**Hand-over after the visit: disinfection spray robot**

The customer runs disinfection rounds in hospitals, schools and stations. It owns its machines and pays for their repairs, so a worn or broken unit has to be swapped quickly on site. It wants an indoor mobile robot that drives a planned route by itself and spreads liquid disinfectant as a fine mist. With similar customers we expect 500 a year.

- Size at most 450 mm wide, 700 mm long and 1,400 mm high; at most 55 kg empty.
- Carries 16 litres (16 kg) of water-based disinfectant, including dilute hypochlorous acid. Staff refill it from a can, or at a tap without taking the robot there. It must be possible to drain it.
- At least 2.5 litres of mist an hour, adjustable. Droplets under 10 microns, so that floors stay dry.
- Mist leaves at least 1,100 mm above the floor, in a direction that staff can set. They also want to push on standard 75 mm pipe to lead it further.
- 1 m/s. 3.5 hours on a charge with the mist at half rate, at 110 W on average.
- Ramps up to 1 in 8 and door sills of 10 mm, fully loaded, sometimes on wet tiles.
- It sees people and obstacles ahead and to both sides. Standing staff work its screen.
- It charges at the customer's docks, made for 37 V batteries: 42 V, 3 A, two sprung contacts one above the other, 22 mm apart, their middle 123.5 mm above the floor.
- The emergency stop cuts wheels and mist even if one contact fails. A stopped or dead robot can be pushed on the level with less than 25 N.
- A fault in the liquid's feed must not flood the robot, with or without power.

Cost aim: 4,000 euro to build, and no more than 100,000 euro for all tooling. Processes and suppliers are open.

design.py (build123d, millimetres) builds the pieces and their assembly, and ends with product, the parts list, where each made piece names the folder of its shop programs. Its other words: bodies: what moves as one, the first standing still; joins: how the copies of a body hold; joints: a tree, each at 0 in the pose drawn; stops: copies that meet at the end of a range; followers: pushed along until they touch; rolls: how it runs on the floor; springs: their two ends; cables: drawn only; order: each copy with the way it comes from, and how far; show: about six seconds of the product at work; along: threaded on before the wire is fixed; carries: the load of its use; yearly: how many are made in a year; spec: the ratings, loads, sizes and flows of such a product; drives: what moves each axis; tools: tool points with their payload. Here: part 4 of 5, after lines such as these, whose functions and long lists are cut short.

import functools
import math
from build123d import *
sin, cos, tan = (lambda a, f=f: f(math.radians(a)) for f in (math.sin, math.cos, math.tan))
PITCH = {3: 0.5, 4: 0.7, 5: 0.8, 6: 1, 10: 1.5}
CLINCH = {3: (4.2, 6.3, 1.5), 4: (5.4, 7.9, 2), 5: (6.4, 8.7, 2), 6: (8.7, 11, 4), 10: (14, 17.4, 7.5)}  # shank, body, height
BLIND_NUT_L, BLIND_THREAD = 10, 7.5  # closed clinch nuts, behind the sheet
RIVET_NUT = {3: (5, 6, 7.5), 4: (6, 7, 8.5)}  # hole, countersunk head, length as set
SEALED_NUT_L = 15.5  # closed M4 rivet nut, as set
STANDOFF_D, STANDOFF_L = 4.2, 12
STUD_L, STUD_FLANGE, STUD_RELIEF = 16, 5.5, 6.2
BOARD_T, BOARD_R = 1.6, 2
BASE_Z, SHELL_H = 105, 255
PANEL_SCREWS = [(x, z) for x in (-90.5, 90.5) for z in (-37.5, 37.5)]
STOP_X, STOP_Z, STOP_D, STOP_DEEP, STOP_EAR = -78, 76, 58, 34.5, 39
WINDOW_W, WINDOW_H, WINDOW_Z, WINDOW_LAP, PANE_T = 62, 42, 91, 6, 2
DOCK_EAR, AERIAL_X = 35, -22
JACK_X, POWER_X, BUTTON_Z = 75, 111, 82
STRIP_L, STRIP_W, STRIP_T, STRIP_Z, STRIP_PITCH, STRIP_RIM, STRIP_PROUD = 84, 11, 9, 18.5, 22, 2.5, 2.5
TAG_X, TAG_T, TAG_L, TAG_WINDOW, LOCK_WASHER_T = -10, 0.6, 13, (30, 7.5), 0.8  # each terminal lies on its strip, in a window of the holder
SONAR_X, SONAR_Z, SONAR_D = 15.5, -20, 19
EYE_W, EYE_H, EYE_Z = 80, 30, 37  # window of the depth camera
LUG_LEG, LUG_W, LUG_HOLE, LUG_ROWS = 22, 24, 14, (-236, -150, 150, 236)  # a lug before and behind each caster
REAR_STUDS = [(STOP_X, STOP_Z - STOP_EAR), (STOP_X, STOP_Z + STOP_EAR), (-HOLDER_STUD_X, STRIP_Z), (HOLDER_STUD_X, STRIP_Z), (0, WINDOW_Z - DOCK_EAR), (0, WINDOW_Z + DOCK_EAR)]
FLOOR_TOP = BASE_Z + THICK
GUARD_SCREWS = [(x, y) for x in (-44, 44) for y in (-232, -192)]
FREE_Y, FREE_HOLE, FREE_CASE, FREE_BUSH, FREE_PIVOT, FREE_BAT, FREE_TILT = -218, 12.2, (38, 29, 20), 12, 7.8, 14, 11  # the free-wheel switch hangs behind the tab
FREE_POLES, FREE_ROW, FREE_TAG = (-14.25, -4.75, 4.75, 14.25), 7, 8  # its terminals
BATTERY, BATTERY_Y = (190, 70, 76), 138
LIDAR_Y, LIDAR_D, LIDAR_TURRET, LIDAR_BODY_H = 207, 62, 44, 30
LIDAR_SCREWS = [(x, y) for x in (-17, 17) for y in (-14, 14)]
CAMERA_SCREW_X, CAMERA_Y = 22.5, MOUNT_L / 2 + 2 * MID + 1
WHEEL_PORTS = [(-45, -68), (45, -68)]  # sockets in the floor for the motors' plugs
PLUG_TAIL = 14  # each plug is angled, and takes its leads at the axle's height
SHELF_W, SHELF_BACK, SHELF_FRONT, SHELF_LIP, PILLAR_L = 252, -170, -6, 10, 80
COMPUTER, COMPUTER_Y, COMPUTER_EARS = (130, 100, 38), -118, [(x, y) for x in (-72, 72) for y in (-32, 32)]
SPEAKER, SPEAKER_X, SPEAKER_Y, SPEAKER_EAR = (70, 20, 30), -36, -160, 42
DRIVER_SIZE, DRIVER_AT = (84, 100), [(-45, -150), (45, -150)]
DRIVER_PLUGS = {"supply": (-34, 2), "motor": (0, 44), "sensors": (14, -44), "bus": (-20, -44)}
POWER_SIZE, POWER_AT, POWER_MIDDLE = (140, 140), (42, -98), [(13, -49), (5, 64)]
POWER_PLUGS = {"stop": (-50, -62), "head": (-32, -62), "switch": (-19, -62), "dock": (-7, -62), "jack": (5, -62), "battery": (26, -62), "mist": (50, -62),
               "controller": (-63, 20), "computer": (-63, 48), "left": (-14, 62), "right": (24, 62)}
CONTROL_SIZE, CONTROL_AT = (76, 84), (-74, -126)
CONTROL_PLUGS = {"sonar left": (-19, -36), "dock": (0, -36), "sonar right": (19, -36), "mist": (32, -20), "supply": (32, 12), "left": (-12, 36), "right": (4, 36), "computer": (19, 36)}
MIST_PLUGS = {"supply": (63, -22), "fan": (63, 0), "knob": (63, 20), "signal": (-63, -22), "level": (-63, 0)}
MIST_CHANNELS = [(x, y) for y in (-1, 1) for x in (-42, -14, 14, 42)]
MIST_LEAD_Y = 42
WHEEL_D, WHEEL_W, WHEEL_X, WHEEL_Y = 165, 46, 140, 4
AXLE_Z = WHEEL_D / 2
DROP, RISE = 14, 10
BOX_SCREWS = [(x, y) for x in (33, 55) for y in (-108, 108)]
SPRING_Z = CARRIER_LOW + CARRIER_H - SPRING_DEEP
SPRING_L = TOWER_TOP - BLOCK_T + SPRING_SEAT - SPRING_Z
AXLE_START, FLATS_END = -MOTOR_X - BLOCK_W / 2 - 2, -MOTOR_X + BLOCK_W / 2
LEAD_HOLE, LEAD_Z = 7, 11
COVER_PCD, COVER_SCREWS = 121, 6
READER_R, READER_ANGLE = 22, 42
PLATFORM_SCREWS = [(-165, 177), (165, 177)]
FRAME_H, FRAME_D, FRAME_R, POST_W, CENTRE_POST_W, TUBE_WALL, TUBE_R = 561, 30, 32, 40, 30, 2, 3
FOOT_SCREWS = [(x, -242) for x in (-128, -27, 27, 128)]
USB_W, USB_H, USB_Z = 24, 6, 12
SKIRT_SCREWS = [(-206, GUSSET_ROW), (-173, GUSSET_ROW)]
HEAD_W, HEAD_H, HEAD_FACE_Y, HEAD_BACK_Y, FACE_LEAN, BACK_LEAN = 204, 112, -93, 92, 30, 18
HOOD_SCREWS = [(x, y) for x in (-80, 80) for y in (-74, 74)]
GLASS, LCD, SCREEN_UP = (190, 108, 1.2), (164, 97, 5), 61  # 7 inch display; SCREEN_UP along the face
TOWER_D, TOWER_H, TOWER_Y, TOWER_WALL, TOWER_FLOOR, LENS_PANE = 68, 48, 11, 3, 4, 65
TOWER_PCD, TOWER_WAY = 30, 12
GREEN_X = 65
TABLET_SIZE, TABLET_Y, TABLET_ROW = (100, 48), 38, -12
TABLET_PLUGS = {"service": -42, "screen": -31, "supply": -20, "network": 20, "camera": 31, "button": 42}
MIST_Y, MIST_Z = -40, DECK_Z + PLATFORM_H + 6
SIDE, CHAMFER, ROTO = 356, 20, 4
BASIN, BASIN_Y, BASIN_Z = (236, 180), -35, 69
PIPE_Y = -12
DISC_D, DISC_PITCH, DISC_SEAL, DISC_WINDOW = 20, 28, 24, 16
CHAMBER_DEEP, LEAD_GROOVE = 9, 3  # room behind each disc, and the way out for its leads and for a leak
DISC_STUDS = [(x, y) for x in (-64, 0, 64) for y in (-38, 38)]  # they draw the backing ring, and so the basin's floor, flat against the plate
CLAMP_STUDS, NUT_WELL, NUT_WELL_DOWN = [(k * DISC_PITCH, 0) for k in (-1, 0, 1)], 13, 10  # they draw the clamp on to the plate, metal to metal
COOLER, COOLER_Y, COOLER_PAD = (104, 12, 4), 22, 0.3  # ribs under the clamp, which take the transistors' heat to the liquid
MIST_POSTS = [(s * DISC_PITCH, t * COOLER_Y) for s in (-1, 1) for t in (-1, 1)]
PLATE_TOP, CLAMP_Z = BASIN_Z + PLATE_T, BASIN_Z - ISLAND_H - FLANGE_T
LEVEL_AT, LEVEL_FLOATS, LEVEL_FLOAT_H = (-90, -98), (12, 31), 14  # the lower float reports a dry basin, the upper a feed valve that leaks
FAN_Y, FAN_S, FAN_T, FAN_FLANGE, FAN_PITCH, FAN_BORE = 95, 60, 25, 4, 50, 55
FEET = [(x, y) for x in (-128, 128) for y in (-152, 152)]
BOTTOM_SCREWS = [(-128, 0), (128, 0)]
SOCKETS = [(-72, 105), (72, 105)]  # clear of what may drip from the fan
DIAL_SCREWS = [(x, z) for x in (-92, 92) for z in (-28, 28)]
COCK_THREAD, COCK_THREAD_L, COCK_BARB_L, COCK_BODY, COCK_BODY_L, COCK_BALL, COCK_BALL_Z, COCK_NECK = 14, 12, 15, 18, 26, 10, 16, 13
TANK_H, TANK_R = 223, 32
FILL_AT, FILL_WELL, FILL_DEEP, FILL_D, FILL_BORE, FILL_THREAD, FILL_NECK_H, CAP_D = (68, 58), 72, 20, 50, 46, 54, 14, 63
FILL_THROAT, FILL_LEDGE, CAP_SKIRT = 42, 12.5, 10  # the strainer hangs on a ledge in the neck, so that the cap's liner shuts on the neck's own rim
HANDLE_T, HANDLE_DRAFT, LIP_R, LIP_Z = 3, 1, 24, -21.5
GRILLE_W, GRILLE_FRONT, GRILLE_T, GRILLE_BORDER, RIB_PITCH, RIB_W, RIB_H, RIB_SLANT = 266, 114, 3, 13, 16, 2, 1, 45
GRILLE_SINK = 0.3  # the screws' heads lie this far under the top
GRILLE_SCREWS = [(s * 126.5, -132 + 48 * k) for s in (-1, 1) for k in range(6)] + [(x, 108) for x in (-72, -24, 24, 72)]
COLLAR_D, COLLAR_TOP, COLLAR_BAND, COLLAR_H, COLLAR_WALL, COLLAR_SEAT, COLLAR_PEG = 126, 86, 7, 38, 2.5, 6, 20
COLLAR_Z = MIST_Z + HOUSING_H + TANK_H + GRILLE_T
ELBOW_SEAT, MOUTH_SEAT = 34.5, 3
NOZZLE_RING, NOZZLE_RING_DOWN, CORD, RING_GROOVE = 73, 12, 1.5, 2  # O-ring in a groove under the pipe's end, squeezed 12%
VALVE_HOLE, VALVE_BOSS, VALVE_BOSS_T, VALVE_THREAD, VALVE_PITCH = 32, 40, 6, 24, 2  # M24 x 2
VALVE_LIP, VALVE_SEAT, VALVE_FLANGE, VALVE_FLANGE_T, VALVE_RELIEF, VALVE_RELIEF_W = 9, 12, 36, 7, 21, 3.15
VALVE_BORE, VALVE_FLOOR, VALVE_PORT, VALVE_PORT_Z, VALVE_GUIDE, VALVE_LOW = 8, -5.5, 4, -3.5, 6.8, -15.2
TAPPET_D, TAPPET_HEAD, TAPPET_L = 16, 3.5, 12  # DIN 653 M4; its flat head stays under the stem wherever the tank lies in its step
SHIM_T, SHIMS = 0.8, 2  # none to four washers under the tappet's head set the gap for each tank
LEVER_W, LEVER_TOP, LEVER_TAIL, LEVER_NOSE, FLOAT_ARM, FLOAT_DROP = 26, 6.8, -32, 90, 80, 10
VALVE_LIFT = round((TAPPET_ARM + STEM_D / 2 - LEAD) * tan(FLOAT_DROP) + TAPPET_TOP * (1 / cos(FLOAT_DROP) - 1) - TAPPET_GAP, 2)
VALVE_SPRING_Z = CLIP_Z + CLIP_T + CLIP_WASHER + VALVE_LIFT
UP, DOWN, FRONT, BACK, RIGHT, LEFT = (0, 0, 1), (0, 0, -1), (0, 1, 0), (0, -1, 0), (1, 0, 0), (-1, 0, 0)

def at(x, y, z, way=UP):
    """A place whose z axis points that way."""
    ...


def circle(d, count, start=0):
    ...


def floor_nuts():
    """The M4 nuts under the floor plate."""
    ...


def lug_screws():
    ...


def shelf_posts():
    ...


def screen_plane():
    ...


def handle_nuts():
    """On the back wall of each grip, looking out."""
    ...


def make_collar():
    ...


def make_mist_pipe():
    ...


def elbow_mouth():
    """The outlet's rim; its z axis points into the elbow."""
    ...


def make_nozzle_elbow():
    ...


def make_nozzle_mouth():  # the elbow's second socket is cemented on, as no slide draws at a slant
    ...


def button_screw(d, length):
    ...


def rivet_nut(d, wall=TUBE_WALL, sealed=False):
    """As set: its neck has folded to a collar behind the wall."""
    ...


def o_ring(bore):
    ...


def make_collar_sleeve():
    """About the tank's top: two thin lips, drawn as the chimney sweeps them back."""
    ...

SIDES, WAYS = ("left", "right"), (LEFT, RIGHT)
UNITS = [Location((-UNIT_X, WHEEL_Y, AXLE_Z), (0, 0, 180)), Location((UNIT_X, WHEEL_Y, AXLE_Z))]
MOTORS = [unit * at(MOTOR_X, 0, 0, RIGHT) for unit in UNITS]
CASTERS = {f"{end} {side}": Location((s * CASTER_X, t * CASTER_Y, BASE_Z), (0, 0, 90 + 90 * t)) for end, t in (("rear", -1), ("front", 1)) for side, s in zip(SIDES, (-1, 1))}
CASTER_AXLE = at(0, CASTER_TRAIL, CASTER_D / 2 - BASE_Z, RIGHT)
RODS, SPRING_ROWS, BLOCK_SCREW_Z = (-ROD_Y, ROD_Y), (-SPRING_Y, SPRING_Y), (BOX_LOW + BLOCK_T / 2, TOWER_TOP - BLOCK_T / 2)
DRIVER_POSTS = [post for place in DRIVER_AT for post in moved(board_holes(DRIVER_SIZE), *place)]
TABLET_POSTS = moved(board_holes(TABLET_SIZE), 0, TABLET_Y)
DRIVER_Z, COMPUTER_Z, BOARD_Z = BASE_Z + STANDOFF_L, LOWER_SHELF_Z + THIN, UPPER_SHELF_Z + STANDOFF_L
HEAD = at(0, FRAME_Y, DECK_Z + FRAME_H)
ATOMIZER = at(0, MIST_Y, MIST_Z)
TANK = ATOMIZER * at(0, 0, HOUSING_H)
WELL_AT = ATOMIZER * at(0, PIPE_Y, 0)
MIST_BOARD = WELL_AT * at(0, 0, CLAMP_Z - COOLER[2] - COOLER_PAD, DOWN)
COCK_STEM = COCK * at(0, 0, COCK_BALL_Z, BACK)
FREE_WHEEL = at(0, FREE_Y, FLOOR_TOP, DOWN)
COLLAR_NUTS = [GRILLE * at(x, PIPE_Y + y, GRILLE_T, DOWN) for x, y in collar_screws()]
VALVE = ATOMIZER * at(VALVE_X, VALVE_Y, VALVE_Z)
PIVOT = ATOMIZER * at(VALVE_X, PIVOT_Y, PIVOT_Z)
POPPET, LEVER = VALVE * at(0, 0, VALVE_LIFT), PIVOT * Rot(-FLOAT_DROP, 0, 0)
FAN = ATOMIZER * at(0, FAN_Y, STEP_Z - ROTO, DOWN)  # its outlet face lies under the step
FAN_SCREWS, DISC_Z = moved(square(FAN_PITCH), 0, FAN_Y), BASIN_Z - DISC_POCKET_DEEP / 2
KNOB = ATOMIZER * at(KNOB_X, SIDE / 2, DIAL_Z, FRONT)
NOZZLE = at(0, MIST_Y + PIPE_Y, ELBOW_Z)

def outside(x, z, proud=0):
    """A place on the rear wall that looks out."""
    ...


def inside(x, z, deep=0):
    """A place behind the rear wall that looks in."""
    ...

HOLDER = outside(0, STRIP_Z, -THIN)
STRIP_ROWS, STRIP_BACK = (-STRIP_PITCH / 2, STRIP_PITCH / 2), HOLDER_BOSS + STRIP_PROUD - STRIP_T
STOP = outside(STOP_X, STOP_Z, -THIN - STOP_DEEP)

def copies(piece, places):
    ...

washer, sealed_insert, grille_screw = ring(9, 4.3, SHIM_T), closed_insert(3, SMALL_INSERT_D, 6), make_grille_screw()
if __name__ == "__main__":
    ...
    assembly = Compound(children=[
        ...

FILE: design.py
        *copies(rivet_nut(4, ROTO, sealed=True), [TANK * place for place in handle_nuts()]),  # Handle insert
        *copies(button_screw(4, 16), [TANK * place * at(0, 0, HANDLE_T) for place in handle_nuts()]),  # Handle screw
        at(0, MIST_Y + PIPE_Y, COLLAR_Z) * make_collar(),  # Collar-1
        *copies(sealed_insert, COLLAR_NUTS),  # Collar insert
        *copies(grille_screw, [nut * at(0, 0, GRILLE_T - GRILLE_SINK) for nut in COLLAR_NUTS]),  # Collar screw
        TANK * at(0, PIPE_Y, TANK_H) * make_collar_sleeve(),  # Collar sleeve-1
        at(0, MIST_Y + PIPE_Y, COLLAR_Z + COLLAR_SEAT) * make_mist_pipe(),  # Mist pipe-1
        NOZZLE * at(0, 0, ELBOW_SEAT - NOZZLE_RING_DOWN) * o_ring(NOZZLE_RING),  # Nozzle seal-1
        NOZZLE * make_nozzle_elbow(),  # Nozzle elbow-1
        NOZZLE * Location(elbow_mouth()) * make_nozzle_mouth(),  # Nozzle mouth-1
    ])


# ======== The product

def each(name, count=1, lot=0):
    """Copies of a piece: the first, second, ... lot of that many."""
    return [f"{name}-{lot * count + k + 1}" for k in range(count)]


def spot(place, x=0, y=0, z=0):
    return [round(v, 2) for v in (place * Pos(x, y, z)).position]


def made(name, material, finish, same_as=None):
    return {name: {"folder": (same_as or name).lower().replace(" ", "_"), "material": material, "finish": finish}}


def bought(what, *names, finish=None):
    return {name: {"bought": what, **({"finish": finish} if finish else {})} for name in names}


def unit(name, what, material, finish, grams, *threads, **more):
    return {name: {"bought": what, "material": material, "finish": finish, "grams": grams, **({"threads": list(threads)} if threads else {}), **more}}


def male(d, pitch, start, end):
    return {"male": True, "d": d, "pitch": pitch, "from": [0, 0, start], "to": [0, 0, end]}


def female(d, pitch, start, end, x=0, y=0):
    return {"male": False, "d": d, "pitch": pitch, "from": [x, y, start], "to": [x, y, end]}


WHITE, BLACK, WHITE_PLASTIC, BLACK_PLASTIC = "#eceef0 paint", "#1b1c1e paint", "#eceef0 plastic", "#17181a plastic"
SHEET, TUBING, ALLOY, ALLOY_SHEET, STAINLESS = "steel DC01", "mild steel S235", "aluminium 6061-T6", "aluminium 5052-H32", "stainless steel 316"
ALLOY_TUBE = "aluminium 6063-T6"  # a light frame keeps the mass centre near the drive wheels
CASTER = "hooded swivel castor 60 x 28, stem M10 x 20, 50 kg"
HUB_MOTOR = "frameless outer-rotor motor 112 x 20, bore 64, 27 slots, 30 poles, 36 V, 5 N m at 3.3 A, Hall sensors, leads of 0.75 mm2"
STOP_BUTTON = "emergency stop button 16 mm, 29 mm head, twist release, 2 NC, 3 A"
AXIAL_FAN = "brushless fan motor with impeller, 60 x 60 x 25, 6800 rpm, 12 V 4.8 W, 65 m3/h, IP55"
RATE_CONTROL = "rotary potentiometer 16 mm, 10k linear, splined shaft 17, M7"
TOGGLE = "toggle switch M12, on-off, four poles, 15 A at 48 V DC, sealed IP67"
DRAIN_COCK = "bulkhead ball cock M14 x 1.5, bore 6, barbs for 8 mm hose, polypropylene with EPDM seats"
PORT_PINS = (("Signal", 3), ("Supply", 2))  # unlike, so that the atomizer's plugs can't be crossed

PIECES = {}
for entry in (
    *[made(name, SHEET, WHITE) for name in ("Rear shell", "Lower nose", "Upper nose", "Slot floor", "Slot ceiling", "Shell lug", "Service panel", "Deck", "Platform", "Gusset")],
    *[made(name, ALLOY_TUBE, WHITE) for name in ("Left post", "Right post", "Centre post", "Top rail", "Foot rail", "Foot stub")],
    *[made(name, TUBING, WHITE) for name in ("Cable collar", "Plug collar")],
    *[made(name, SHEET, BLACK) for name in ("Floor plate", "Wheel arch", "Tab guard", "Wheel box", "Lidar mount", "Atomizer floor", "Control panel")],
    *[made(name, "galvanised steel DX51D", "zinc steel") for name in ("Battery guard", "Lower shelf", "Upper shelf")],
    *[made(name, ALLOY_SHEET, WHITE) for name in ("Head hood", "Head side", "Head base", "Corner cheek", "Corner cap")],
    *[made(name, ALLOY, "aluminium") for name in ("Disc clamp", "Stator hub")],
    *[made(name, ALLOY, BLACK) for name in ("Wheel carrier", "Axle clamp", "Wheel housing", "Wheel cover")], made("Guide block", ALLOY, "black anodised aluminium"),
    *[made(name, STAINLESS, "stainless steel") for name in ("Disc plate", "Backing ring", "Baffle", "Float bracket", "Float lever", "Poppet")],
    *[made(name, "PP", WHITE_PLASTIC) for name in ("Mist housing", "Tank", "Valve body", "Air cowl", "Drain tail", "Air tube")],
    *[made(name, "PVC", WHITE_PLASTIC) for name in ("Mist pipe", "Nozzle mouth")],
    *[made(name, "acrylic", "#0c0c0e plastic") for name in ("Rear window", "Front window")],
    *[made(name, "acetal (POM)", BLACK_PLASTIC) for name in ("Strip holder", "Foot")],
    *[made(name, "rubber EPDM", "black rubber") for name in ("Valve washer", "Stop ring")],
    *[made(name, "FR4", "green") for name in ("Wheel driver", "Power board", "Motion controller", "Mist board")],
    made("Camera tower", ALLOY, WHITE), made("Camera window", "acrylic", "clear"), made("Stop cup", "ABS", WHITE_PLASTIC), made("Collar", "ABS", WHITE_PLASTIC),
    made("Nozzle elbow", "ABS", WHITE_PLASTIC),
    made("Level window", "PP", "clear"),  # natural PP is milky, and shows the level as a shadow
    made("Top grille", "ABS", "#6b6e72 plastic"), made("Handle", "ABS", BLACK_PLASTIC), made("Front handle", "ABS", WHITE_PLASTIC, "Handle"), made("Charging strip", "copper", "copper"),
    made("Axle", "steel C45", "blackened steel"), made("Guide rod", "hardened shaft steel", "chrome"), made("Tyre", "rubber NR", "black rubber"), made("Battery pad", "foam", "black foam"),
    made("Wheel spring", "spring steel", "steel"), made("Valve spring", "stainless steel 304", "stainless steel"),
    made("Cowl gasket", "foam", "black foam"),  # closed-cell EPDM

    # Screws into metal, but for the terminals', are set with medium thread lock, which has no join of its own
    bought("ISO7045 M3x6", "Terminal screw", finish="brass"), unit("Terminal washer", "spring lock washer M3, DIN 127 B, 3.1 x 6.2 x 0.8", "spring steel", "zinc steel", 0.11),
    bought("ISO7380 M3x5", "Panel screw", finish="blackened steel"),
    bought("ISO7380 M3x6", "Lidar screw", "Depth camera screw", "Driver screw", "Board screw", "Computer screw", "Loudspeaker screw", "Gusset screw", "Screen computer screw", "Hood screw"),
    bought("ISO7380 M3x8", "Mist board screw", finish="stainless steel"),
    bought("ISO7380 M3x8", "Reader screw", "Strip screw"), bought("ISO7380 M3x10", "Tower screw", "Post screw"),
    bought("ISO7380 M4x8", "Guard screw", "Battery screw", "Mount screw", "Shelf screw", "Platform screw"), bought("ISO7380 M4x12", "Head screw"), bought("ISO7380 M4x8", "Float screw", finish="stainless steel"),
    bought("ISO7380 M4x12", "Cover screw", finish="blackened steel"), bought("ISO7380 M5x10", "Shell screw", finish="blackened steel"), bought("ISO7380 M5x12", "Block screw", finish="blackened steel"),
    bought("ISO7380 M6x12", "Box screw", finish="blackened steel"), bought("ISO10642 M6x25", "Rod screw"), bought("ISO4762 M5x10", "Frame screw"), bought("ISO10642 M5x20", "Clamp screw"),
    bought("ISO7380 M4x6", "Floor screw", "Control panel screw", finish="stainless steel"), bought("ISO7380 M4x12", "Foot screw", finish="stainless steel"),
    bought("ISO7380 M4x16", "Handle screw", finish="blackened stainless steel"), bought("ISO7380 M4x40", "Fan screw", finish="stainless steel"), bought("NYLON M4", "Fan screw washer"),
    bought("ISO7089 M4", "Spring seat", "Tappet shim", finish="stainless steel"),
    bought("INSERT M4x4", "Floor insert", "Control panel insert"),
    bought("ISO10511 M4", "Stud nut"), bought("ISO10511 M4", "Backing nut", "Disc clamp nut", "Fan nut", "Tappet nut", finish="stainless steel"), unit("Caster nut", "self-clinching nut M10, steel", "steel", "zinc steel", 10, female(10, 1.5, -0.9, CLINCH[10][2])),
    bought("CLINCH M3", "Hood nut", "Shelf nut", "Panel nut", "Skirt nut"), bought("CLINCH M4", "Floor nut", "Guard nut"), bought("CLINCH M5", "Lug nut"), bought("CLINCH M6", "Box nut"),
    bought("STANDOFF M3x12", "Driver standoff", "Shelf standoff", "Head standoff"), bought("BEARING 6002", "Bearing inner ring", "Bearing outer ring"),
    bought("DIN6799 2.3", "Pivot clip", finish="stainless steel"), bought("DIN6799 3.2", "Valve clip", finish="stainless steel"),
    *[unit(name, f"closed-end self-clinching nut M{d}, steel", "steel", "zinc steel", 3, female(d, PITCH[d], -0.9, BLIND_THREAD)) for name, d in (("Platform nut", 4), ("Frame nut", 5))],
    *[unit(name, "countersunk screw ISO 7046 M3 x 6, stainless", "stainless steel", "stainless steel", 0.4, male(3, 0.5, -1.5, -6)) for name in ("Grille screw", "Collar screw")],
    *[unit(name, "closed-end heat-set insert M3 x 6, knurl 4.6 for a 4.0 hole, stainless A4", STAINLESS, "stainless steel", 0.3, female(3, 0.5, 0, -5))
      for name in ("Grille insert", "Collar insert")],  # drawn without its knurl
    unit("Handle insert", "closed-end blind rivet nut M4, reduced head with seal, for a 4 mm wall, stainless A4", STAINLESS, "stainless steel", 2, female(4, 0.7, -ROTO - 1.2, 1 - SEALED_NUT_L), set=True),
    *[unit(name, f"blind rivet nut M{d}, reduced head, for a 2 mm wall, steel", "steel", "zinc steel", grams, female(d, PITCH[d], -TUBE_WALL - 1.2, -RIVET_NUT[d][2]), set=True)
      for name, d, grams in (("Post nut", 3, 0.8), ("Rail nut", 4, 1.1))],
    unit("Shell stud", "weld stud M4 x 16, ISO 13918 PT, steel 4.8, copper plated", "steel", "copper", 1.5, male(4, 0.7, 1, STUD_L)),
    unit("Disc plate stud", "weld stud M4 x 16, ISO 13918 PT, stainless A4", STAINLESS, "stainless steel", 1.5, male(4, 0.7, 1, STUD_L)),
    unit("Shelf pillar", "male-female hexagon standoff M4 x 80 + 8, 7 across flats, brass", "brass", "brass", 28, male(4, 0.7, 0, -8), female(4, 0.7, PILLAR_L, PILLAR_L - 10)),
    *[unit(name, "panel nut M16 x 1, 19 across flats", "brass", "nickel", 3, female(16, 1, 0, 3)) for name in ("Stop switch nut", "Start button nut", "Atomizer socket nut", "Wheel socket nut")],
    unit("Power button nut", "panel nut M22 x 1, 25 across flats", "brass", "nickel", 4, female(22, 1, 0, 3)),
    *[unit(name, "panel nut M12 x 1, 14 across flats", "brass", "nickel", 1, female(12, 1, 0, 2.5)) for name in ("Charging socket nut", "Free-wheel switch nut")],
    unit("Potentiometer nut", "panel nut M7 x 0.75, 10 across flats", "brass", "nickel", 1, female(7, 0.75, 0, 2)),
    unit("Level switch nut", "polypropylene nut M8, 13 across flats", "PP", WHITE_PLASTIC, 0.5, female(8, 1.25, 0, 4)),
    unit("Cock nut", "polypropylene nut M14 x 1.5, 17 across flats", "PP", WHITE_PLASTIC, 0.4, female(COCK_THREAD, 1.5, 0, 4)),
    unit("Drain cock", DRAIN_COCK, "PP", WHITE_PLASTIC, 9, male(COCK_THREAD, 1.5, 0, -COCK_THREAD_L)), unit("Cock handle", DRAIN_COCK, "PP", "#2456a6 plastic", 1.5),
    unit("Drain hose", "silicone hose 8 x 12, 175 long", "silicone", "#e8e8e4 rubber", 13), unit("Hose clip", "ear hose clamp 13.3 x 6, stainless A4", STAINLESS, "stainless steel", 1.5),
    unit("Tappet screw", "flat knurled screw DIN 653 M4 x 12, head 16 x 3.5, stainless A4", STAINLESS, "stainless steel", 6.5, male(4, 0.7, 0, -TAPPET_L)),
    unit("Pivot pin", "headed pin 3 x 32 with a groove for an E-clip, stainless A4", STAINLESS, "stainless steel", 2),
    unit("Wheel socket", "keyed hybrid panel socket M16 x 1, 3 pins for 10 A and 9 for 3 A, 60 V, sealed IP67", "zinc", "nickel", 12, male(16, 1, 0, 11.5)),
    unit("Wheel plug", "keyed angled hybrid cable plug with an M16 x 1 ring, 3 contacts for 10 A and 9 for 3 A, 60 V, sealed IP67", "zinc", "nickel", 22, female(16, 1, 6.5, 11.5)),
    unit("Lidar seal", "rubber grommet for a 68 mm hole, 68 x 61, 1.5 mm panel, EPDM", "rubber EPDM", "black rubber", 7),
    unit("Head grommet", "rubber grommet for a 20 mm hole, 20 x 15, 4 mm panel", "rubber", "black rubber", 2),
    unit("Valve boss", "spin-weld tank boss M24 x 2 for a 32 mm hole, polypropylene", "PP", WHITE_PLASTIC, 6, female(VALVE_THREAD, VALVE_PITCH, -VALVE_BOSS_T, ROTO)),
    unit("Valve gasket", "flat sealing washer 21 x 34 x 2, EPDM", "rubber EPDM", "black rubber", 1),
    unit("Filler neck", "spin-weld tank neck 54 x 3 with a strainer ledge, for a 50 mm hole, polypropylene", "PP", WHITE_PLASTIC, 10, male(FILL_THREAD, 3, 2, FILL_NECK_H)),
    unit("Filler cap", "flush screw cap 54 x 3 with an airtight EPDM liner, polypropylene", "PP", "#6b6e72 plastic", 17, female(FILL_THREAD, 3, -CAP_SKIRT, 0)),
    unit("Filler strainer", "drop-in filler strainer 41 x 60, rim 45, 0.2 mm mesh, polypropylene", "PP", WHITE_PLASTIC, 5),
    unit("Air filter", "open-cell filter foam 110 x 45 x 6, 30 ppi", "foam", "black foam", 1),
    unit("Thermal pad", "insulating thermal pad 104 x 12 x 0.3, 3 W/mK, 4 kV", "silicone", "#8d9096 rubber", 0.6),
    unit("Lead bush", "push-in nylon cable bush for a 7 mm hole", "PA6", BLACK_PLASTIC, 0.07), unit("Axle bush", "push-in nylon cable bush for an 8 mm hole", "PA6", BLACK_PLASTIC, 0.08),
    unit("Guide bush", "linear ball bush 12 x 21 x 30, standard, 410 N", "bearing steel", "ground steel", 32),
    unit("Bump stop", "rubber bump stop 20 x 10, stud M6 x 10", "rubber", "black rubber", 8, male(6, 1, 0, -10)),
    unit("Shaft seal", "rotary shaft seal 15 x 26 x 7, type A, nbr", "rubber NBR", "black rubber", 4),
    unit("Wave washer", "wave spring washer for a 15 mm shaft, 18.6 x 15.3 x 0.25, 33 N at 0.7 high", "spring steel", "bright steel", 0.2),
    unit("Caster stem", CASTER, "steel", "blackened steel", 70, male(10, 1.5, 0, 20)), unit("Caster fork", CASTER, "PA6-GF30", BLACK_PLASTIC, 170), unit("Caster wheel", CASTER, "rubber", "black rubber", 75),
    unit("Stator", HUB_MOTOR, "electrical steel M400-50A", "steel", 640), unit("Stator winding", HUB_MOTOR, "copper", "copper", 90),
    unit("Magnet rotor", HUB_MOTOR, "steel", "nickel", 300),
    unit("Encoder ring", "magnetic encoder ring 48 x 36 x 3, 64 poles", "ferrite", BLACK_PLASTIC, 9),
    unit("Encoder reader", "magnetic encoder read head, 4096 counts a turn, 5 V 20 mA", "PBT-GF30", BLACK_PLASTIC, 6),
    unit("Battery", "lithium-ion battery pack 37 V 10.4 Ah, 10S4P, 25 A, with protection board and thermistor", "lithium-ion cells", "#2456a6 plastic", 2200),
    unit("Lidar", "2D lidar, 25 m, 905 nm, 12 V 3 W", "PC", BLACK_PLASTIC, 170, *[female(3, 0.5, 0, 6, x, y) for x, y in LIDAR_SCREWS]),
    unit("Depth camera", "stereo depth camera 90 x 25 x 25, USB 5 V 2 W", "aluminium", "#3a3c40 paint", 72, *[female(3, 0.5, 0, 6, s * CAMERA_SCREW_X) for s in (-1, 1)]),
    unit("Navigation computer", "fanless computer 130 x 100 x 38 with Wi-Fi, 12 V 15 W", "aluminium", BLACK, 620),
    unit("Loudspeaker", "boxed loudspeaker 70 x 30, 4 ohm 3 W", "ABS", BLACK_PLASTIC, 45),
    unit("Wi-Fi aerial", "self-adhesive Wi-Fi aerial 36 x 14, 2.4 and 5 GHz", "FR4", BLACK_PLASTIC, 1),
    unit("Docking receiver", "infrared docking receiver, three channels, 5 V 20 mA", "ABS", BLACK_PLASTIC, 18),
    unit("Ultrasonic sensor", "snap-in ultrasonic range sensor for a 19 mm hole, 40 kHz, 5 V 15 mA", "ABS", "#d8dadc plastic", 9),
    unit("Stop switch", STOP_BUTTON, "PA6", "#d9d9d9 plastic", 14, male(16, 1, 0, -10)), unit("Stop head", STOP_BUTTON, "PA6", "#c8201c plastic", 8),
    unit("Power button", "white latching push button for a 22 mm hole, 25 mm bezel, 48 V 3 A", "PA6", WHITE_PLASTIC, 28, male(22, 1, 0, -12)),
    unit("Start button", "green push button for a 16 mm hole, 22 mm bezel, 1 NO, 24 V 1 A", "PA6", "#5fae4a plastic", 12, male(16, 1, 0, -12)),
    unit("Free-wheel switch", TOGGLE, "bakelite", BLACK_PLASTIC, 42, male(12, 1, 0, FREE_BUSH)), unit("Free-wheel lever", TOGGLE, "brass", "chrome", 5.5),
    unit("Charging socket", "DC barrel socket, panel 6.3 x 2.5, M12, white bezel, 48 V 5 A", "PA6", WHITE_PLASTIC, 5, male(12, 1, 0, -12)),
    unit("Ring terminal", "ring terminal 1.5 mm2, M3", "copper", "tin", 0.7),
    unit("Service socket", "snap-in USB panel socket 24 x 6, 5 V", "ABS", BLACK_PLASTIC, 3),
    unit("Touch screen", "7 inch touch display 1024 x 600 with cover glass 190 x 108, 5 V 3 W", "glass", "#0c0c0e plastic", 190),
    unit("Screen computer", "Android single-board computer 100 x 48, 12 V 5 W", "FR4", "#1d5c34 plastic", 60),
    unit("Ceiling camera", "infrared label camera 40 mm, USB 5 V 1.5 W", "ABS", BLACK_PLASTIC, 45, *[female(3, 0.5, 0, 7, x, y) for x, y in circle(TOWER_PCD, 3)]),
    *[unit(f"{use} socket", f"keyed round panel socket M16 x 1, {pins} pins, 125 V 5 A, sealed IP67", "zinc", "nickel", 10, male(16, 1, 0, 11.5)) for use, pins in PORT_PINS],
    *[unit(f"{use} plug", f"keyed round cable plug with an M16 x 1 ring, {pins} contacts, 125 V 5 A", "zinc", "nickel", 17, female(16, 1, 5.5, 11.5)) for use, pins in PORT_PINS],
    unit("Rate potentiometer", RATE_CONTROL, "steel", "zinc steel", 7, male(7, 0.75, 0, 7)), unit("Potentiometer shaft", RATE_CONTROL, "aluminium", "aluminium", 1.3),
    unit("Rate knob", "push-on knob 26 x 14 for a splined 6 mm shaft", "ABS", "#d8dadc plastic", 6),
    unit("Piezo disc", "glass-coated ultrasonic atomizing disc 20 mm, 1.7 MHz, 15 W, 380 ml/h, with two leads", "ceramic", "nickel", 3),
    unit("Disc seal", "silicone seal ring for a 20 mm atomizing disc", "silicone", "#e8e8e4 rubber", 1),
    unit("Level switch", "reed float switch with two floats, polypropylene, M8, with sealing washer, 100 V 0.5 A", "PP", WHITE_PLASTIC, 15, male(8, 1.25, 0, -14)),
    unit("Fan frame", AXIAL_FAN, "PBT-GF30", BLACK_PLASTIC, 40), unit("Fan rotor", AXIAL_FAN, "PBT-GF30", BLACK_PLASTIC, 22),
    unit("Float", "hollow polypropylene float 100 x 46 x 24, wall 3, M4 insert", "PP", WHITE_PLASTIC, 42, female(4, 0.7, 0, 8)),
    unit("Seam seal", "thin-walled silicone hose 8 x 9, 60 Shore A, 1160 long, spliced to a ring", "silicone", "#e8e8e4 rubber", 18),
    unit("Collar sleeve", "two-lip silicone pipe seal for a 64 mm spigot in a 72 mm socket, lips 74 across when free", "silicone", "#e8e8e4 rubber", 5),
    unit("Nozzle seal", "O-ring 73 x 1.5, silicone, 50 Shore A", "silicone", "#e8e8e4 rubber", 0.5), unit("Plate seal", "O-ring 145 x 3, EPDM, 50 Shore A", "rubber EPDM", "black rubber", 3.6),
):
    PIECES.update(entry)

BODIES, JOINTS, STOPS, SPRINGS, JOINS = {"chassis": []}, [], [], [], []


def join(how, names, *others):
    JOINS.extend([name, other, how] for name in names for other in others)


def hinge(name, on, moves, place, axis, **more):
    JOINTS.append({"name": name, "type": "hinge", "on": on, "moves": moves, "at": spot(place), "axis": list(axis), **more})


def slide(name, moves, place, axis, travel, *ends):
    JOINTS.append({"name": name, "type": "slide", "on": "chassis", "moves": moves, "at": spot(place), "axis": list(axis), "range": travel})
    STOPS.extend({"joint": name, "at": end, "between": pair} for end, pair in zip(travel, ends))


for k, side in enumerate(SIDES):
    n, carrier, wheel = k + 1, f"{side} carrier", f"{side} wheel"
    BODIES[carrier] = [name for piece, count in (("Wheel carrier", 1), ("Guide bush", 4), ("Axle clamp", 1), ("Clamp screw", 2), ("Axle", 1), ("Stator hub", 1), ("Stator", 1), ("Stator winding", 2),
                                                 ("Lead bush", 2), ("Axle bush", 1), ("Encoder reader", 1), ("Reader screw", 2), ("Bearing inner ring", 2), ("Wave washer", 1)) for name in each(piece, count, k)]
    BODIES[wheel] = [name for piece, count in (("Wheel housing", 1), ("Magnet rotor", 1), ("Tyre", 1), ("Wheel cover", 1), ("Cover screw", COVER_SCREWS), ("Encoder ring", 1), ("Shaft seal", 1),
                                               ("Bearing outer ring", 2)) for name in each(piece, count, k)]
    slide(f"{side} suspension", carrier, UNITS[k], UP, [-DROP, RISE], [f"Guide bush-{4 * k + 1}", f"Stop ring-{2 * k + 1}"], [f"Wheel carrier-{n}", f"Bump stop-{n}"])
    hinge(wheel, carrier, wheel, MOTORS[k] * at(0, 0, WHEEL_W / 2), LEFT)
    SPRINGS += [{"copy": name, "from": [carrier, spot(UNITS[k], 0, y, SPRING_Z)], "to": ["chassis", spot(UNITS[k], 0, y, SPRING_Z + SPRING_L)]} for name, y in zip(each("Wheel spring", 2, k), SPRING_ROWS)]
    join("glue", each("Guide bush", 4, k), f"Wheel carrier-{n}")
    join("press", [f"Stator hub-{n}", f"Axle bush-{n}", *each("Lead bush", 2, k)], f"Axle-{n}")
    join("press", [f"Bearing outer ring-{2 * k + 1}", f"Shaft seal-{n}"], f"Wheel cover-{n}")
    join("press", [f"Bearing outer ring-{2 * k + 2}"], f"Wheel housing-{n}")
    join("glue", each("Stop ring", 2, k), f"Guide block-{2 * n - 1}")
    join("glue", [f"Stator-{n}"], f"Stator hub-{n}")
    join("glue", [f"Magnet rotor-{n}", f"Tyre-{n}"], f"Wheel housing-{n}")
    join("glue", [f"Encoder ring-{n}"], f"Wheel cover-{n}")
    join("weld", [*each("Corner cheek", 2, k), f"Corner cap-{n}"], f"{side.title()} post-1", "Top rail-1")
    join("weld", ["Foot rail-1", f"Foot stub-{n}"], f"{side.title()} post-1")
for k, (name, caster) in enumerate(CASTERS.items()):
    BODIES[f"{name} fork"], BODIES[f"{name} caster"] = each("Caster fork", 1, k), each("Caster wheel", 1, k)
    hinge(f"{name} swivel", "chassis", f"{name} fork", caster, UP)
    hinge(f"{name} caster", f"{name} fork", f"{name} caster", caster * CASTER_AXLE, LEFT)

BODIES.update({"nozzle": ["Nozzle elbow-1", "Nozzle mouth-1"], "fan": ["Fan rotor-1"], "float": ["Float lever-1", "Float-1", "Float screw-1", "Tappet screw-1", *each("Tappet shim", SHIMS), "Tappet nut-1"],
               "poppet": ["Poppet-1", "Valve washer-1", "Spring seat-1", "Valve clip-1"], "knob": ["Potentiometer shaft-1", "Rate knob-1"], "stop head": ["Stop head-1"],
               "cock handle": ["Cock handle-1"], "free-wheel lever": ["Free-wheel lever-1"]})
hinge("nozzle", "chassis", "nozzle", NOZZLE, UP, lifts_off=True, holds_by=["Nozzle seal-1", "Nozzle elbow-1"])  # the seal's friction keeps it on as well as its weight
hinge("fan", "chassis", "fan", FAN, UP)
hinge("float", "chassis", "float", PIVOT, RIGHT, range=[0, FLOAT_DROP], holds_by="load")
hinge("mist rate", "chassis", "knob", KNOB, BACK, range=[-150, 150], holds_by=["Rate potentiometer-1", "Potentiometer shaft-1"])
hinge("drain cock", "chassis", "cock handle", COCK_STEM, LEFT, range=[0, 90], holds_by=["Drain cock-1", "Cock handle-1"])
hinge("free wheel", "chassis", "free-wheel lever", FREE_WHEEL * at(0, 0, FREE_PIVOT), RIGHT, range=[0, 2 * FREE_TILT], holds_by=["Free-wheel switch-1", "Free-wheel lever-1"])
slide("feed valve", "poppet", VALVE, UP, [-VALVE_LIFT, round(VALVE_LOW - VALVE_SPRING_Z, 2)], ["Valve washer-1", "Valve body-1"], ["Spring seat-1", "Valve body-1"])  # the float lifts it 1.5, and 2.7 under a full tank
slide("stop button", "stop head", STOP, FRONT, [0, 4])  # it latches, and a twist lets it go
STOPS += [{"joint": "float", "at": end, "between": ["Float lever-1", "Disc plate-1"]} for end in (0, FLOAT_DROP)]
SPRINGS += [{"copy": "Valve spring-1", "from": ["poppet", spot(VALVE, z=VALVE_SPRING_Z)], "to": ["chassis", spot(VALVE, z=-VALVE_FLANGE_T)]}]

join("weld", ["Lower nose-1", "Upper nose-1", "Slot floor-1", "Deck-1", *each("Shell lug", len(LUG_ROWS)), *each("Shell stud", len(REAR_STUDS))], "Rear shell-1")
join("weld", ["Slot floor-1", *each("Shell lug", len(LUG_ROWS), 1)], "Lower nose-1")
join("weld", ["Slot ceiling-1", "Deck-1"], "Upper nose-1")
join("weld", ["Cable collar-1", *each("Plug collar", 2)], "Deck-1")
join("weld", each("Wheel arch", 2), "Floor plate-1")
join("weld", ["Slot ceiling-1"], "Slot floor-1")
join("weld", ["Centre post-1"], "Foot rail-1", "Top rail-1")
join("weld", each("Head side", 2), "Head hood-1")
join("weld", ["Baffle-1", *each("Float bracket", 2), *each("Disc plate stud", len(DISC_STUDS + CLAMP_STUDS))], "Disc plate-1")
join("weld", ["Level window-1", "Filler neck-1", "Valve boss-1", "Air tube-1"], "Tank-1")
join("weld", ["Drain tail-1"], "Mist housing-1")
for k in range(len(lug_screws())):
    join("press", each("Lug nut", 1, k), *each("Shell lug", 1, k))
join("press", each("Driver standoff", len(DRIVER_POSTS)) + each("Floor nut", len(floor_nuts())) + each("Guard nut", len(GUARD_SCREWS)) + each("Box nut", 2 * len(BOX_SCREWS)) + each("Caster nut", len(CASTERS)), "Floor plate-1")
join("press", each("Shelf nut", 4), "Lower shelf-1")

join("press", each("Panel nut", len(PANEL_SCREWS)), "Rear shell-1")
join("press", each("Skirt nut", 2 * len(SKIRT_SCREWS)), "Platform-1")
for nuts, tube_name in ((each("Post nut", 2), "Left post-1"), (each("Post nut", 2, 1), "Right post-1"), (each("Rail nut", 2), "Top rail-1")):
    join("stake", nuts, tube_name)
join("press", each("Shelf standoff", len(shelf_posts())) + each("Shelf nut", 2, 2), "Upper shelf-1")
join("press", each("Frame nut", len(FOOT_SCREWS)) + each("Platform nut", len(PLATFORM_SCREWS)), "Deck-1")
join("press", each("Head standoff", len(TABLET_POSTS)), "Head base-1")
join("press", each("Hood nut", len(HOOD_SCREWS)), "Head hood-1")
join("press", each("Floor insert", len(FEET + BOTTOM_SCREWS)) + each("Control panel insert", len(DIAL_SCREWS)), "Mist housing-1")  # knurled, and melted in
join("press", each("Grille insert", len(GRILLE_SCREWS)), "Tank-1")  # knurled, and melted in
join("stake", each("Handle insert", len(handle_nuts())), "Tank-1")
join("press", each("Collar insert", len(COLLAR_NUTS)), "Collar-1")  # knurled, and melted in
join("press", ["Drain tail-1", "Drain cock-1"], "Drain hose-1")
join("clamp", each("Hose clip", 2), "Drain hose-1")
join("press", ["Valve washer-1"], "Poppet-1")
join("press", ["Tank-1", "Collar-1"], "Collar sleeve-1")
join("press", ["Rate knob-1"], "Potentiometer shaft-1")
join("snap", each("Ultrasonic sensor", 2), "Rear shell-1")
join("snap", ["Service socket-1"], "Top rail-1")
for name, other in (("Rear window-1", "Rear shell-1"), ("Wi-Fi aerial-1", "Rear window-1"), ("Front window-1", "Lower nose-1"), ("Touch screen-1", "Head hood-1"), ("Camera window-1", "Camera tower-1"),
                    ("Battery pad-1", "Battery-1"), ("Mist pipe-1", "Collar-1"), ("Air filter-1", "Control panel-1"), ("Nozzle mouth-1", "Nozzle elbow-1")):
    join("glue", [name], other)
join("rests", each("Foot", len(FEET)), "Platform-1")
join("rests", ["Tank-1", "Seam seal-1"], "Mist housing-1")


# ---- Cables

def cable(d, corners, finish="black rubber", moving=None, held=0):
    """A cable through these corners, each rounded to 3.3 diameters; its first held corners go with the moving body."""
    corners, through = [Vector(*corner) for corner in corners], []
    ways = [(b - a).normalized() for a, b in zip(corners, corners[1:])]
    for k, corner in enumerate(corners):
        before, after = ways[max(k - 1, 0)], ways[min(k, len(ways) - 1)]
        back = 3.3 * d * tan(before.get_angle(after) / 2)
        for point, way in [(corner - before * back, before), (corner + after * back, after)][:2 if back > 0.01 else 1]:
            through.append([moving if k < held else "chassis", [round(v, 2) for v in point], [round(v, 3) for v in way]])
    return {"d": d, "finish": finish, "through": through}


def plug(board, plugs, name, z):
    """Straight off a board's plug to the height z."""
    x, y, low = spot(board, *plugs[name], BOARD_T)
    return [(x, y, low), (x, y, z)]


def power(name, z):
    return plug(at(*POWER_AT, BOARD_Z), POWER_PLUGS, name, z)


def control(name, z):
    return plug(at(*CONTROL_AT, BOARD_Z), CONTROL_PLUGS, name, z)


def driver(k, name, z):
    return plug(at(*DRIVER_AT[k], DRIVER_Z), DRIVER_PLUGS, name, z)


def mist(name, z):
    return plug(MIST_BOARD, MIST_PLUGS, name, MIST_Z + z)


def tablet(name, z):
    return [spot(HEAD, TABLET_PLUGS[name], TABLET_Y + TABLET_ROW, high) for high in (STANDOFF_L + 8, z)]


def on(place, *points):
    return [spot(place, *point) for point in points]


def dock_lead(pole, y, row, finish):
    """From one pole of the dock plug down to a charging strip's terminal."""
    start = [(a, b + pole, z) for a, b, z in power("dock", 322 + 2 * pole)]
    x, behind = TAG_X + TAG_L + 9, STRIP_BACK - 1.75
    return cable(2.5, [*start, (x, y, start[1][2]), (x, y, BASE_Z + STRIP_Z + row), *on(HOLDER, (x, row, behind), (TAG_X + TAG_L, row, behind))], finish)


def service_loop(x, k):
    """Spare cable over the lidar slot, so that the atomizer lifts high enough to be unplugged."""
    a, b, _ = spot(ATOMIZER, *SOCKETS[k])
    return [(x, FRONT_RISER, 330), (2 * a, 90, 276), (2 * a, 230, 276), (a, 230, 276), (a, b, 276), spot(ATOMIZER, *SOCKETS[k], -40)]


def motor_pin(k, pole, z):
    return [(a + 3.96 * pole, b, c) for a, b, c in driver(k, "motor", z)]


def switch_tag(k, pole, row, z):
    """Straight off a terminal of the free-wheel switch to the height z."""
    return [(FREE_POLES[2 * k + (pole > 0)], FREE_Y + row * FREE_ROW, high) for high in (FLOOR_TOP + FREE_CASE[2] + FREE_TAG, z)]


def phase_lead(k, pole):
    """One of a motor's three cores, from the winding through the axle to the plug, and on from the socket: the middle one to its pin, the others to the free-wheel switch."""
    (x, y), side, near = WHEEL_PORTS[k], 1.9 * pole, 1.3
    end = (switch_tag(k, pole, -1, 155 + side) if pole else motor_pin(k, pole, 150))[::-1]
    inside_motor = on(MOTORS[k], (36, side, 8.4), (26, side, 8.4), (17, side, LEAD_Z + 0.5), (near, side, LEAD_Z + 0.5), (near, side, AXLE_START))
    return [cable(1.8, [*inside_motor, (x - near, inside_motor[-1][1], AXLE_Z + side), (x - near, y + PLUG_TAIL, AXLE_Z + side)], "orange rubber", f"{SIDES[k]} carrier", 6),
            cable(1.8, [(x - near, y + side, FLOOR_TOP + 7.5), (x - near, y + side, end[0][2]), *end], "orange rubber")]


FRONT_RISER, REAR_RISER = 8, -184  # the chassis's cables pass before the shelves, the shell's behind them
PORTS, REAR_PORTS = COMPUTER_Y + COMPUTER[1] / 2, COMPUTER_Y - COMPUTER[1] / 2
GROOVE_Z = BASIN_Z - CHAMBER_DEEP + 0.8
DISC_LEAD = [(MIST_LEAD_Y, CLAMP_Z - COOLER[2] - COOLER_PAD - BOARD_T), (MIST_LEAD_Y, 27), (58, 27), (58, GROOVE_Z), (DISC_PITCH / 2, GROOVE_Z), (DISC_PITCH / 2, DISC_Z - 0.6)]  # with a drip loop
CABLES = [
    cable(6, [*power("battery", 342), (44, FRONT_RISER, 342), (44, FRONT_RISER, 150), (44, BATTERY_Y - BATTERY[1] / 2, 150)], "red rubber"),
    cable(4, [*power("stop", 312), (STOP_X, REAR_RISER, 312), *on(STOP, (0, 0, -50.5), (0, 0, -34))], "yellow rubber"),
    cable(3, [*power("switch", 303), (23, -212, 303), (POWER_X, -212, 303), *on(outside(POWER_X, BUTTON_Z), (0, 0, -58), (0, 0, -36))]),
    cable(3.5, [*power("jack", 312), (JACK_X, -222, 312), *on(outside(JACK_X, BUTTON_Z), (0, 0, -48), (0, 0, -20))], "red rubber"),
    dock_lead(2.1, -240, STRIP_ROWS[0], "red rubber"), dock_lead(-2.1, -245, STRIP_ROWS[1], "black rubber"),
    cable(4.5, [*power("controller", 308), *control("supply", 308)[::-1]]),
    cable(4, [*power("computer", 305), (-21, FRONT_RISER, 305), (-21, FRONT_RISER, 212), (-21, PORTS, 212)]),
    cable(4, [*power("head", 326), (-3, -252, 326), *on(HEAD, (-3, 3, 50)), *tablet("supply", 50)[::-1]]),
    cable(4.5, [(10, REAR_PORTS, 208), (10, -205, 208), (10, -205, 280), (3, -252, 305), *on(HEAD, (3, 3, 58)), *tablet("network", 58)[::-1]], "blue rubber"),
    cable(5, [*power("mist", 330), *service_loop(92, 1)], "red rubber"),
    cable(4, [*control("mist", 330), *service_loop(-42, 0)], "grey rubber"),
    cable(3.5, [*control("computer", 311), (-30, FRONT_RISER, 311), (-30, FRONT_RISER, 204), (-30, PORTS, 204)], "grey rubber"),
    cable(2.5, [*control("dock", 301), (-8, -228, 301), (0, -228, 240), *on(inside(0, WINDOW_Z), (0, 0, 40.5), (0, 0, 16))], "grey rubber"),
    cable(4, [(0, PORTS, 198), (0, LIDAR_Y - LIDAR_D / 2, 198)], "grey rubber"),
    cable(4, [(-10, PORTS, 198), (-10, 60, 198), (-85, 190, 198), (-85, 252, BASE_Z + EYE_Z), (-45, 252, BASE_Z + EYE_Z)], "grey rubber"),
    cable(3, [(SPEAKER_X - 4, PORTS, 214), (SPEAKER_X - 4, -45, 214), (SPEAKER_X, -45, 254), (SPEAKER_X, SPEAKER_Y + SPEAKER[1] / 2, 254)]),
    cable(1.5, [(AERIAL_X, REAR_PORTS, 214), (AERIAL_X, -200, 214), (AERIAL_X - 6, -200, 260), (AERIAL_X - 6, -240, 260), *on(inside(AERIAL_X, WINDOW_Z), (0, 0, 28.5), (0, 0, PANE_T + 0.5))]),
    cable(2.5, [*tablet("screen", 44), *on(HEAD, (-88, 26, 44), (-88, -25, 44)), *on(HEAD * Location(screen_plane()), (TABLET_PLUGS["screen"], 0, -35), (TABLET_PLUGS["screen"], 0, -LCD[2]))], "grey rubber"),
    cable(3, [*tablet("camera", 72), *on(HEAD, (31, 52, 72), (-55, 52, 72), (-55, TOWER_Y, 80), (0, TOWER_Y, 88), (0, TOWER_Y, HEAD_H + TOWER_FLOOR))], "grey rubber"),
    cable(3, [*tablet("button", 45), *on(HEAD, (92, 26, 45), (92, -30, 50), (GREEN_X, -30, 55), (GREEN_X, TOWER_Y, 65), (GREEN_X, TOWER_Y, HEAD_H - 26))]),
    cable(1.8, [*tablet("service", 34), *on(HEAD, (0, -3, 34), (0, 0, USB_Z - POST_W / 2), (0, -6, USB_Z - POST_W / 2))], "grey rubber"),
    cable(4, [*mist("supply", 10), *on(ATOMIZER, (66, 42, 10), (SOCKETS[1][0], 72, 34), (*SOCKETS[1], 34), (*SOCKETS[1], 7.5))], "red rubber"),
    cable(3, [*mist("signal", 16), *on(ATOMIZER, (-66, 42, 16), (SOCKETS[0][0], 72, 34), (*SOCKETS[0], 34), (*SOCKETS[0], 7.5))], "grey rubber"),
    cable(3, [*mist("fan", 22), *on(ATOMIZER, (85, PIPE_Y, 22), (85, 70, 45)), *on(FAN, (29.2, 0, FAN_T + 35), (29.2, 0, FAN_T))]),
    cable(3, [*mist("knob", 22), *on(ATOMIZER, (92, -32, 22), (92, 100, 45)), *on(KNOB, (0, -12, -35), (0, -12, -2.6))], "grey rubber"),
    cable(3, [*mist("level", 24), *on(ATOMIZER, (*LEVEL_AT, 24), (*LEVEL_AT, BASIN_Z - 14))]),
    *[cable(1.2, on(WELL_AT, *[(x + pole, s * y, z) for y, z in DISC_LEAD]), finish) for x, s in MIST_CHANNELS for pole, finish in ((-0.8, "yellow rubber"), (0.8, "black rubber"))],
]
for k, (side, s) in enumerate(zip(SIDES, (-1, 1))):
    (x, y), supply_x, bus_x = WHEEL_PORTS[k], 14 + 14 * k, 6 * k - 45
    CABLES += [
        cable(5, [*power(side, 314), (supply_x, FRONT_RISER, 314), (supply_x, FRONT_RISER, 174), (supply_x, -60, 174), *driver(k, "supply", 174)[::-1]], "red rubber"),
        cable(3.5, [*control(side, 303), (bus_x, FRONT_RISER, 303), (bus_x, FRONT_RISER, 162), (bus_x + 14, -100, 162), *driver(k, "bus", 162)[::-1]], "grey rubber"),
        cable(2.5, [*control(f"sonar {side}", 295), (s * 16, -222, 295), (s * 16, -222, 175), (s * SONAR_X, -254, 148), (s * SONAR_X, -254, BASE_Z + SONAR_Z + 9)], "grey rubber"),
        *[lead for pole in (-1, 0, 1) for lead in phase_lead(k, pole)],
        *[cable(1.8, [*switch_tag(k, pole, 1, 147), *motor_pin(k, pole, 147)[::-1]], "orange rubber") for pole in (-1, 1)],
        cable(2.5, [*on(MOTORS[k], (5.5 - READER_R, 0, LEAD_Z + 1.5), (-0.9, 0, LEAD_Z + 1.5), (-0.9, 0, AXLE_START)), (x + 0.9, WHEEL_Y - 0.9 * s, AXLE_Z), (x + 0.9, y + PLUG_TAIL, AXLE_Z)], "grey rubber", f"{side} carrier", 4),
        cable(2.5, [(x + 0.9, y, FLOOR_TOP + 7.5), (x + 0.9, y, 141), (x + 14, y - 20, 141), *driver(k, "sensors", 141)[::-1]], "grey rubber"),
    ]


# ---- Order of assembly

def put(names, way=None, travel=30, then=None):
    """A step: the pieces come from that way; then is a second move that takes them clear."""
    names = [names] if isinstance(names, str) else names
    if then:
        return {"put": names, "path": [[v * travel for v in way], list(then)]}
    return {"put": names, "from": list(way), "travel": travel} if way else {"put": names}


def group(name, *steps):
    return {"group": name, "steps": list(steps)}


def wheel_unit(k):
    n, side, out, back = k + 1, SIDES[k], WAYS[k], WAYS[1 - k]
    near, far = ([f"Bearing inner ring-{2 * k + m}", f"Bearing outer ring-{2 * k + m}"] for m in (1, 2))
    return [
        group(f"{side} stator", put(f"Axle-{n}"), put(f"Lead bush-{2 * n - 1}", (0, -out[0], 0)), put(f"Lead bush-{2 * n}", (0, out[0], 0)), put(f"Axle bush-{n}", back), put(f"Stator hub-{n}", out, 40),
              put([f"Stator-{n}", *each("Stator winding", 2, k)], out, 50), put(f"Encoder reader-{n}", back, 70), put(each("Reader screw", 2, k), back, 70), put(f"Wave washer-{n}", back, 60)),
        # Each bearing is pressed in by its outer ring; the axle then slides through both.
        group(f"{side} cover", put(f"Wheel cover-{n}"), put(near, out), put(f"Shaft seal-{n}", back), put(f"Encoder ring-{n}", out)),
        group(f"{side} motor", put(f"Wheel housing-{n}"), put(far, back, 60), put(f"Magnet rotor-{n}", back, 40), put(f"Tyre-{n}", back, 60),
              put(f"@{side} stator", back, 60), put(f"@{side} cover", back, 60), put(each("Cover screw", COVER_SCREWS, k), back, 60)),
        group(f"{side} upper block", put(f"Guide block-{2 * n}"), put(f"Bump stop-{n}", DOWN)),
        group(f"{side} carrier", put(f"Wheel carrier-{n}"), put(each("Guide bush", 2, 2 * k), DOWN, 40), put(each("Guide bush", 2, 2 * k + 1), UP, 40), put(f"@{side} motor", DOWN, 130),
              put(f"Axle clamp-{n}", DOWN, 80), put(each("Clamp screw", 2, k), DOWN, 90)),
        # With the carrier down on its rings the upper screws reach the rods, and draw the block on to the springs.
        group(f"{side} unit", put(f"Guide block-{2 * n - 1}"), put(each("Guide rod", 2, k), UP), put(each("Rod screw", 2, 2 * k), DOWN), put(each("Stop ring", 2, k), UP, 130), put(f"@{side} carrier", UP, 180),
              put(each("Wheel spring", 2, k), UP, 70), put(f"@{side} upper block", UP, 60), put(each("Rod screw", 2, 2 * k + 1), UP), put(f"Wheel box-{n}", out, 140),
              put(each("Block screw", 2, 2 * k), (0, -out[0], 0), 45), put(each("Block screw", 2, 2 * k + 1), (0, out[0], 0), 45)),
    ]


OUT_OF_SHELL, LUGS = (0, 0, -200), range(1, len(lug_screws()) + 1)
OVER_LEVER, UNDER_LEVER = (tuple(s * Plane(LEVER).z_dir) for s in (1, -1))
ORDER = [
    *wheel_unit(0), *wheel_unit(1),
    group("sensor mount", put("Lidar mount-1"), put("Lidar-1", UP), put(each("Lidar screw", 4), DOWN, 90), put("Depth camera-1", FRONT), put(each("Depth camera screw", 2), BACK, 80)),
    group("lower shelf", put("Lower shelf-1"), put(each("Shelf nut", 4), DOWN), put("Navigation computer-1", UP), put(each("Computer screw", 4), UP, 50)),
    group("upper shelf", put("Upper shelf-1"), put(each("Shelf standoff", len(shelf_posts())), DOWN), put(each("Shelf nut", 2, 2), UP), put("Loudspeaker-1", DOWN), put(each("Loudspeaker screw", 2), DOWN, 50),
          put(["Power board-1", "Motion controller-1"], UP), put(each("Board screw", len(shelf_posts())), UP)),
    group("stop button", put("Stop cup-1"), put(["Stop switch-1", "Stop head-1"], BACK, 80), put("Stop switch nut-1", FRONT, 40)),
    group("charging contacts", put("Strip holder-1"), put(each("Charging strip", 2), BACK), put(each("Strip screw", 4), FRONT),
          *[put(each(name, 2), FRONT) for name in ("Ring terminal", "Terminal washer", "Terminal screw")]),
    *[group(f"lug {n}", put(f"Shell lug-{n}"), put(f"Lug nut-{n}", UP)) for n in LUGS],
    group("deck", put("Deck-1"), put(each("Frame nut", 4) + each("Platform nut", 2), DOWN), put(["Cable collar-1", *each("Plug collar", 2)], UP)),
    group("shell", put("Rear shell-1"), put(each("Panel nut", 4) + each("Shell stud", 6), FRONT, 320), put("Lower nose-1", FRONT), put("Slot floor-1", UP, 160), put("Upper nose-1", FRONT), put("Slot ceiling-1", UP, 110),
          put([f"@lug {n}" for n in LUGS], DOWN, 40), put("@deck", UP, 280), put("Lidar seal-1", DOWN, 120), put("Front window-1", DOWN, 70), put("Rear window-1", FRONT, 60, OUT_OF_SHELL),
          put("Wi-Fi aerial-1", FRONT, 60, OUT_OF_SHELL), put(["Docking receiver-1", "@stop button", "@charging contacts"], FRONT, 60, OUT_OF_SHELL), put(each("Stud nut", 6), FRONT, 90, OUT_OF_SHELL),
          put(["Charging socket-1", "Power button-1", *each("Ultrasonic sensor", 2)], BACK, 50), put(["Charging socket nut-1", "Power button nut-1"], FRONT, 60, OUT_OF_SHELL)),
    group("platform", put("Platform-1"), put(each("Skirt nut", 2), RIGHT, 10, (0, 0, -40)), put(each("Skirt nut", 2, 1), LEFT, 10, (0, 0, -40))),
    group("frame", put("Foot rail-1"), put("Left post-1", LEFT), put("Right post-1", RIGHT), put(each("Foot stub", 2), FRONT), put("Centre post-1", BACK, 60), put("Top rail-1", UP),
          put(each("Corner cheek", 4), UP, 50), put(each("Corner cap", 2), UP, 50), put(each("Post nut", 2), LEFT), put(each("Post nut", 2, 1), RIGHT), put(each("Rail nut", 2), UP), put("Service socket-1", BACK)),
    group("head base", put("Head base-1"), put(each("Head standoff", 4), DOWN), put("Screen computer-1", UP), put(each("Screen computer screw", 4), UP)),
    group("head hood", put("Head hood-1"), put(each("Hood nut", 4), UP, 6, (200, 0, 0)), put("Head side-1", LEFT), put("Head side-2", RIGHT), put("Camera tower-1", UP), put("Ceiling camera-1", UP, 60),
          put(each("Tower screw", 3), DOWN, 130), put("Camera window-1", UP), put("Start button-1", UP, 80), put("Start button nut-1", DOWN, 130), put("Touch screen-1", tuple(screen_plane().z_dir), 60)),
    group("float", put("Float lever-1"), put("Float-1", OVER_LEVER), put("Float screw-1", UNDER_LEVER, 40), *[put(shim, OVER_LEVER) for shim in each("Tappet shim", SHIMS)],
          put("Tappet screw-1", OVER_LEVER, 40), put("Tappet nut-1", UNDER_LEVER, 40)),
    group("disc plate", put("Disc plate-1"), put(each("Disc plate stud", len(DISC_STUDS + CLAMP_STUDS)), DOWN), put(["Baffle-1", *each("Float bracket", 2)], UP), put("@float", UP, 90), put("Pivot pin-1", RIGHT, 50),
          put("Pivot clip-1", DOWN, 10, (0, -60, 0)), put("Plate seal-1", DOWN)),
    *[group(f"disc {n}", put(f"Disc seal-{n}"), put(f"Piezo disc-{n}", UP)) for n in range(1, 9)],
    group("disc clamp", put("Disc clamp-1"), put([f"@disc {n}" for n in range(1, 9)], UP)),
    group("drain hose", put("Drain hose-1"), put("Hose clip-1", UP), put("Hose clip-2", FRONT)),
    group("control panel", put("Control panel-1"), put(["Rate potentiometer-1", "Potentiometer shaft-1"], BACK, 40), put("Potentiometer nut-1", FRONT), put("Rate knob-1", FRONT), put("Air filter-1", BACK)),
    group("atomizer floor", put("Atomizer floor-1"), put(["Signal socket-1", "Supply socket-1"], UP), put(each("Atomizer socket nut", 2), DOWN)),
    group("mist housing", put("Mist housing-1"), put(each("Floor insert", 6), DOWN), put(each("Control panel insert", 4), FRONT), put("Drain tail-1", DOWN, 90),
          put(["Drain cock-1", "Cock handle-1"], FRONT, 40), put("Cock nut-1", BACK, 70, (0, 0, -60)), {"put": ["@drain hose"], "in_place": "threaded"},
          put("@disc plate", UP, 100), put("Backing ring-1", DOWN, 90), put(each("Backing nut", len(DISC_STUDS)), DOWN, 90), put("@disc clamp", DOWN, 90), put(each("Disc clamp nut", len(CLAMP_STUDS)), DOWN, 90),
          put("Level switch-1", UP, 110), put("Level switch nut-1", DOWN, 90), put(each("Thermal pad", 2), DOWN, 90), put("Mist board-1", DOWN, 90), put(each("Mist board screw", len(MIST_POSTS)), DOWN, 90), put(["Fan frame-1", "Fan rotor-1"], DOWN, 140),
          put("Cowl gasket-1", UP), put("Air cowl-1", UP), put(each("Fan screw washer", 4), UP, 60), put(each("Fan screw", 4), UP, 90), put(each("Fan nut", 4), DOWN, 120),
          put("@control panel", FRONT), put(each("Control panel screw", 4), FRONT, 40), put("@atomizer floor", DOWN),
          put(each("Foot", 4) + each("Floor screw", 2), DOWN), put(each("Foot screw", 4), DOWN), put(["Signal plug-1", "Supply plug-1"], DOWN), put("Seam seal-1", UP, 80)),
    group("feed valve", put("Poppet-1"), put("Valve washer-1", DOWN, 50), put("Valve body-1", DOWN, 50), put("Valve spring-1", DOWN), put("Spring seat-1", DOWN), put("Valve clip-1", BACK), put("Valve gasket-1", UP)),
    group("collar", put("Collar-1"), put(each("Collar insert", len(COLLAR_NUTS)), DOWN), put("Top grille-1", DOWN), put(each("Collar screw", len(COLLAR_NUTS)), DOWN), put("Collar sleeve-1", DOWN)),
    group("tank", put("Tank-1"), put("Valve boss-1", DOWN, 50), put("Air tube-1", DOWN, 250), put("Filler neck-1", UP), put("Level window-1", FRONT), put(each("Handle insert", 4), BACK, 50), put(each("Handle insert", 4, 1), FRONT, 50),
          put(each("Grille insert", len(GRILLE_SCREWS)), UP), put("@feed valve", DOWN, 50), put("@collar", UP), put(each("Grille screw", len(GRILLE_SCREWS)), UP), put("Handle-1", BACK, 40),
          put("Front handle-1", FRONT, 40), put(each("Handle screw", 4), BACK, 50), put(each("Handle screw", 4, 1), FRONT, 50), put("Filler strainer-1", UP, 80), put("Filler cap-1", UP),
          put("Mist pipe-1", UP, 50), put("Nozzle seal-1", UP)),
    group("nozzle", put("Nozzle elbow-1"), put("Nozzle mouth-1", tuple(-elbow_mouth().z_dir))),

    put("Floor plate-1"), put(each("Driver standoff", 8) + each("Floor nut", len(floor_nuts())), DOWN), put(each("Guard nut", 4) + each("Box nut", 8) + each("Caster nut", 4), UP), put(each("Wheel arch", 2), UP),
    put(each("Wheel socket", 2), UP, 90), put(each("Wheel socket nut", 2), DOWN), put(["@left unit", "@right unit"], DOWN, 100), put(each("Box screw", 8), DOWN, 120), put(each("Wheel plug", 2), DOWN, 120),
    *[put([f"Caster {part}-{n}" for part in ("stem", "fork", "wheel")], DOWN, 130) for n in range(1, 5)],
    put("Tab guard-1", DOWN, 110), put(each("Guard screw", 4), DOWN, 120), put(["Free-wheel switch-1", "Free-wheel lever-1"], UP, 260), put("Free-wheel switch nut-1", DOWN, 120),
    put(each("Wheel driver", 2), UP, 260), put(each("Driver screw", 8), UP, 260), put("Battery-1", UP, 260), put("Battery pad-1", UP, 260), put("Battery guard-1", UP, 260), put(each("Battery screw", 4), UP, 260),
    put("@sensor mount", UP, 260), put(each("Mount screw", 4), UP, 260), put(each("Shelf pillar", 4), UP, 270), put("@lower shelf", UP, 200), put(each("Shelf pillar", 4, 1), UP, 200),
    put("@upper shelf", UP, 110), put(each("Shelf screw", 4), UP, 110),
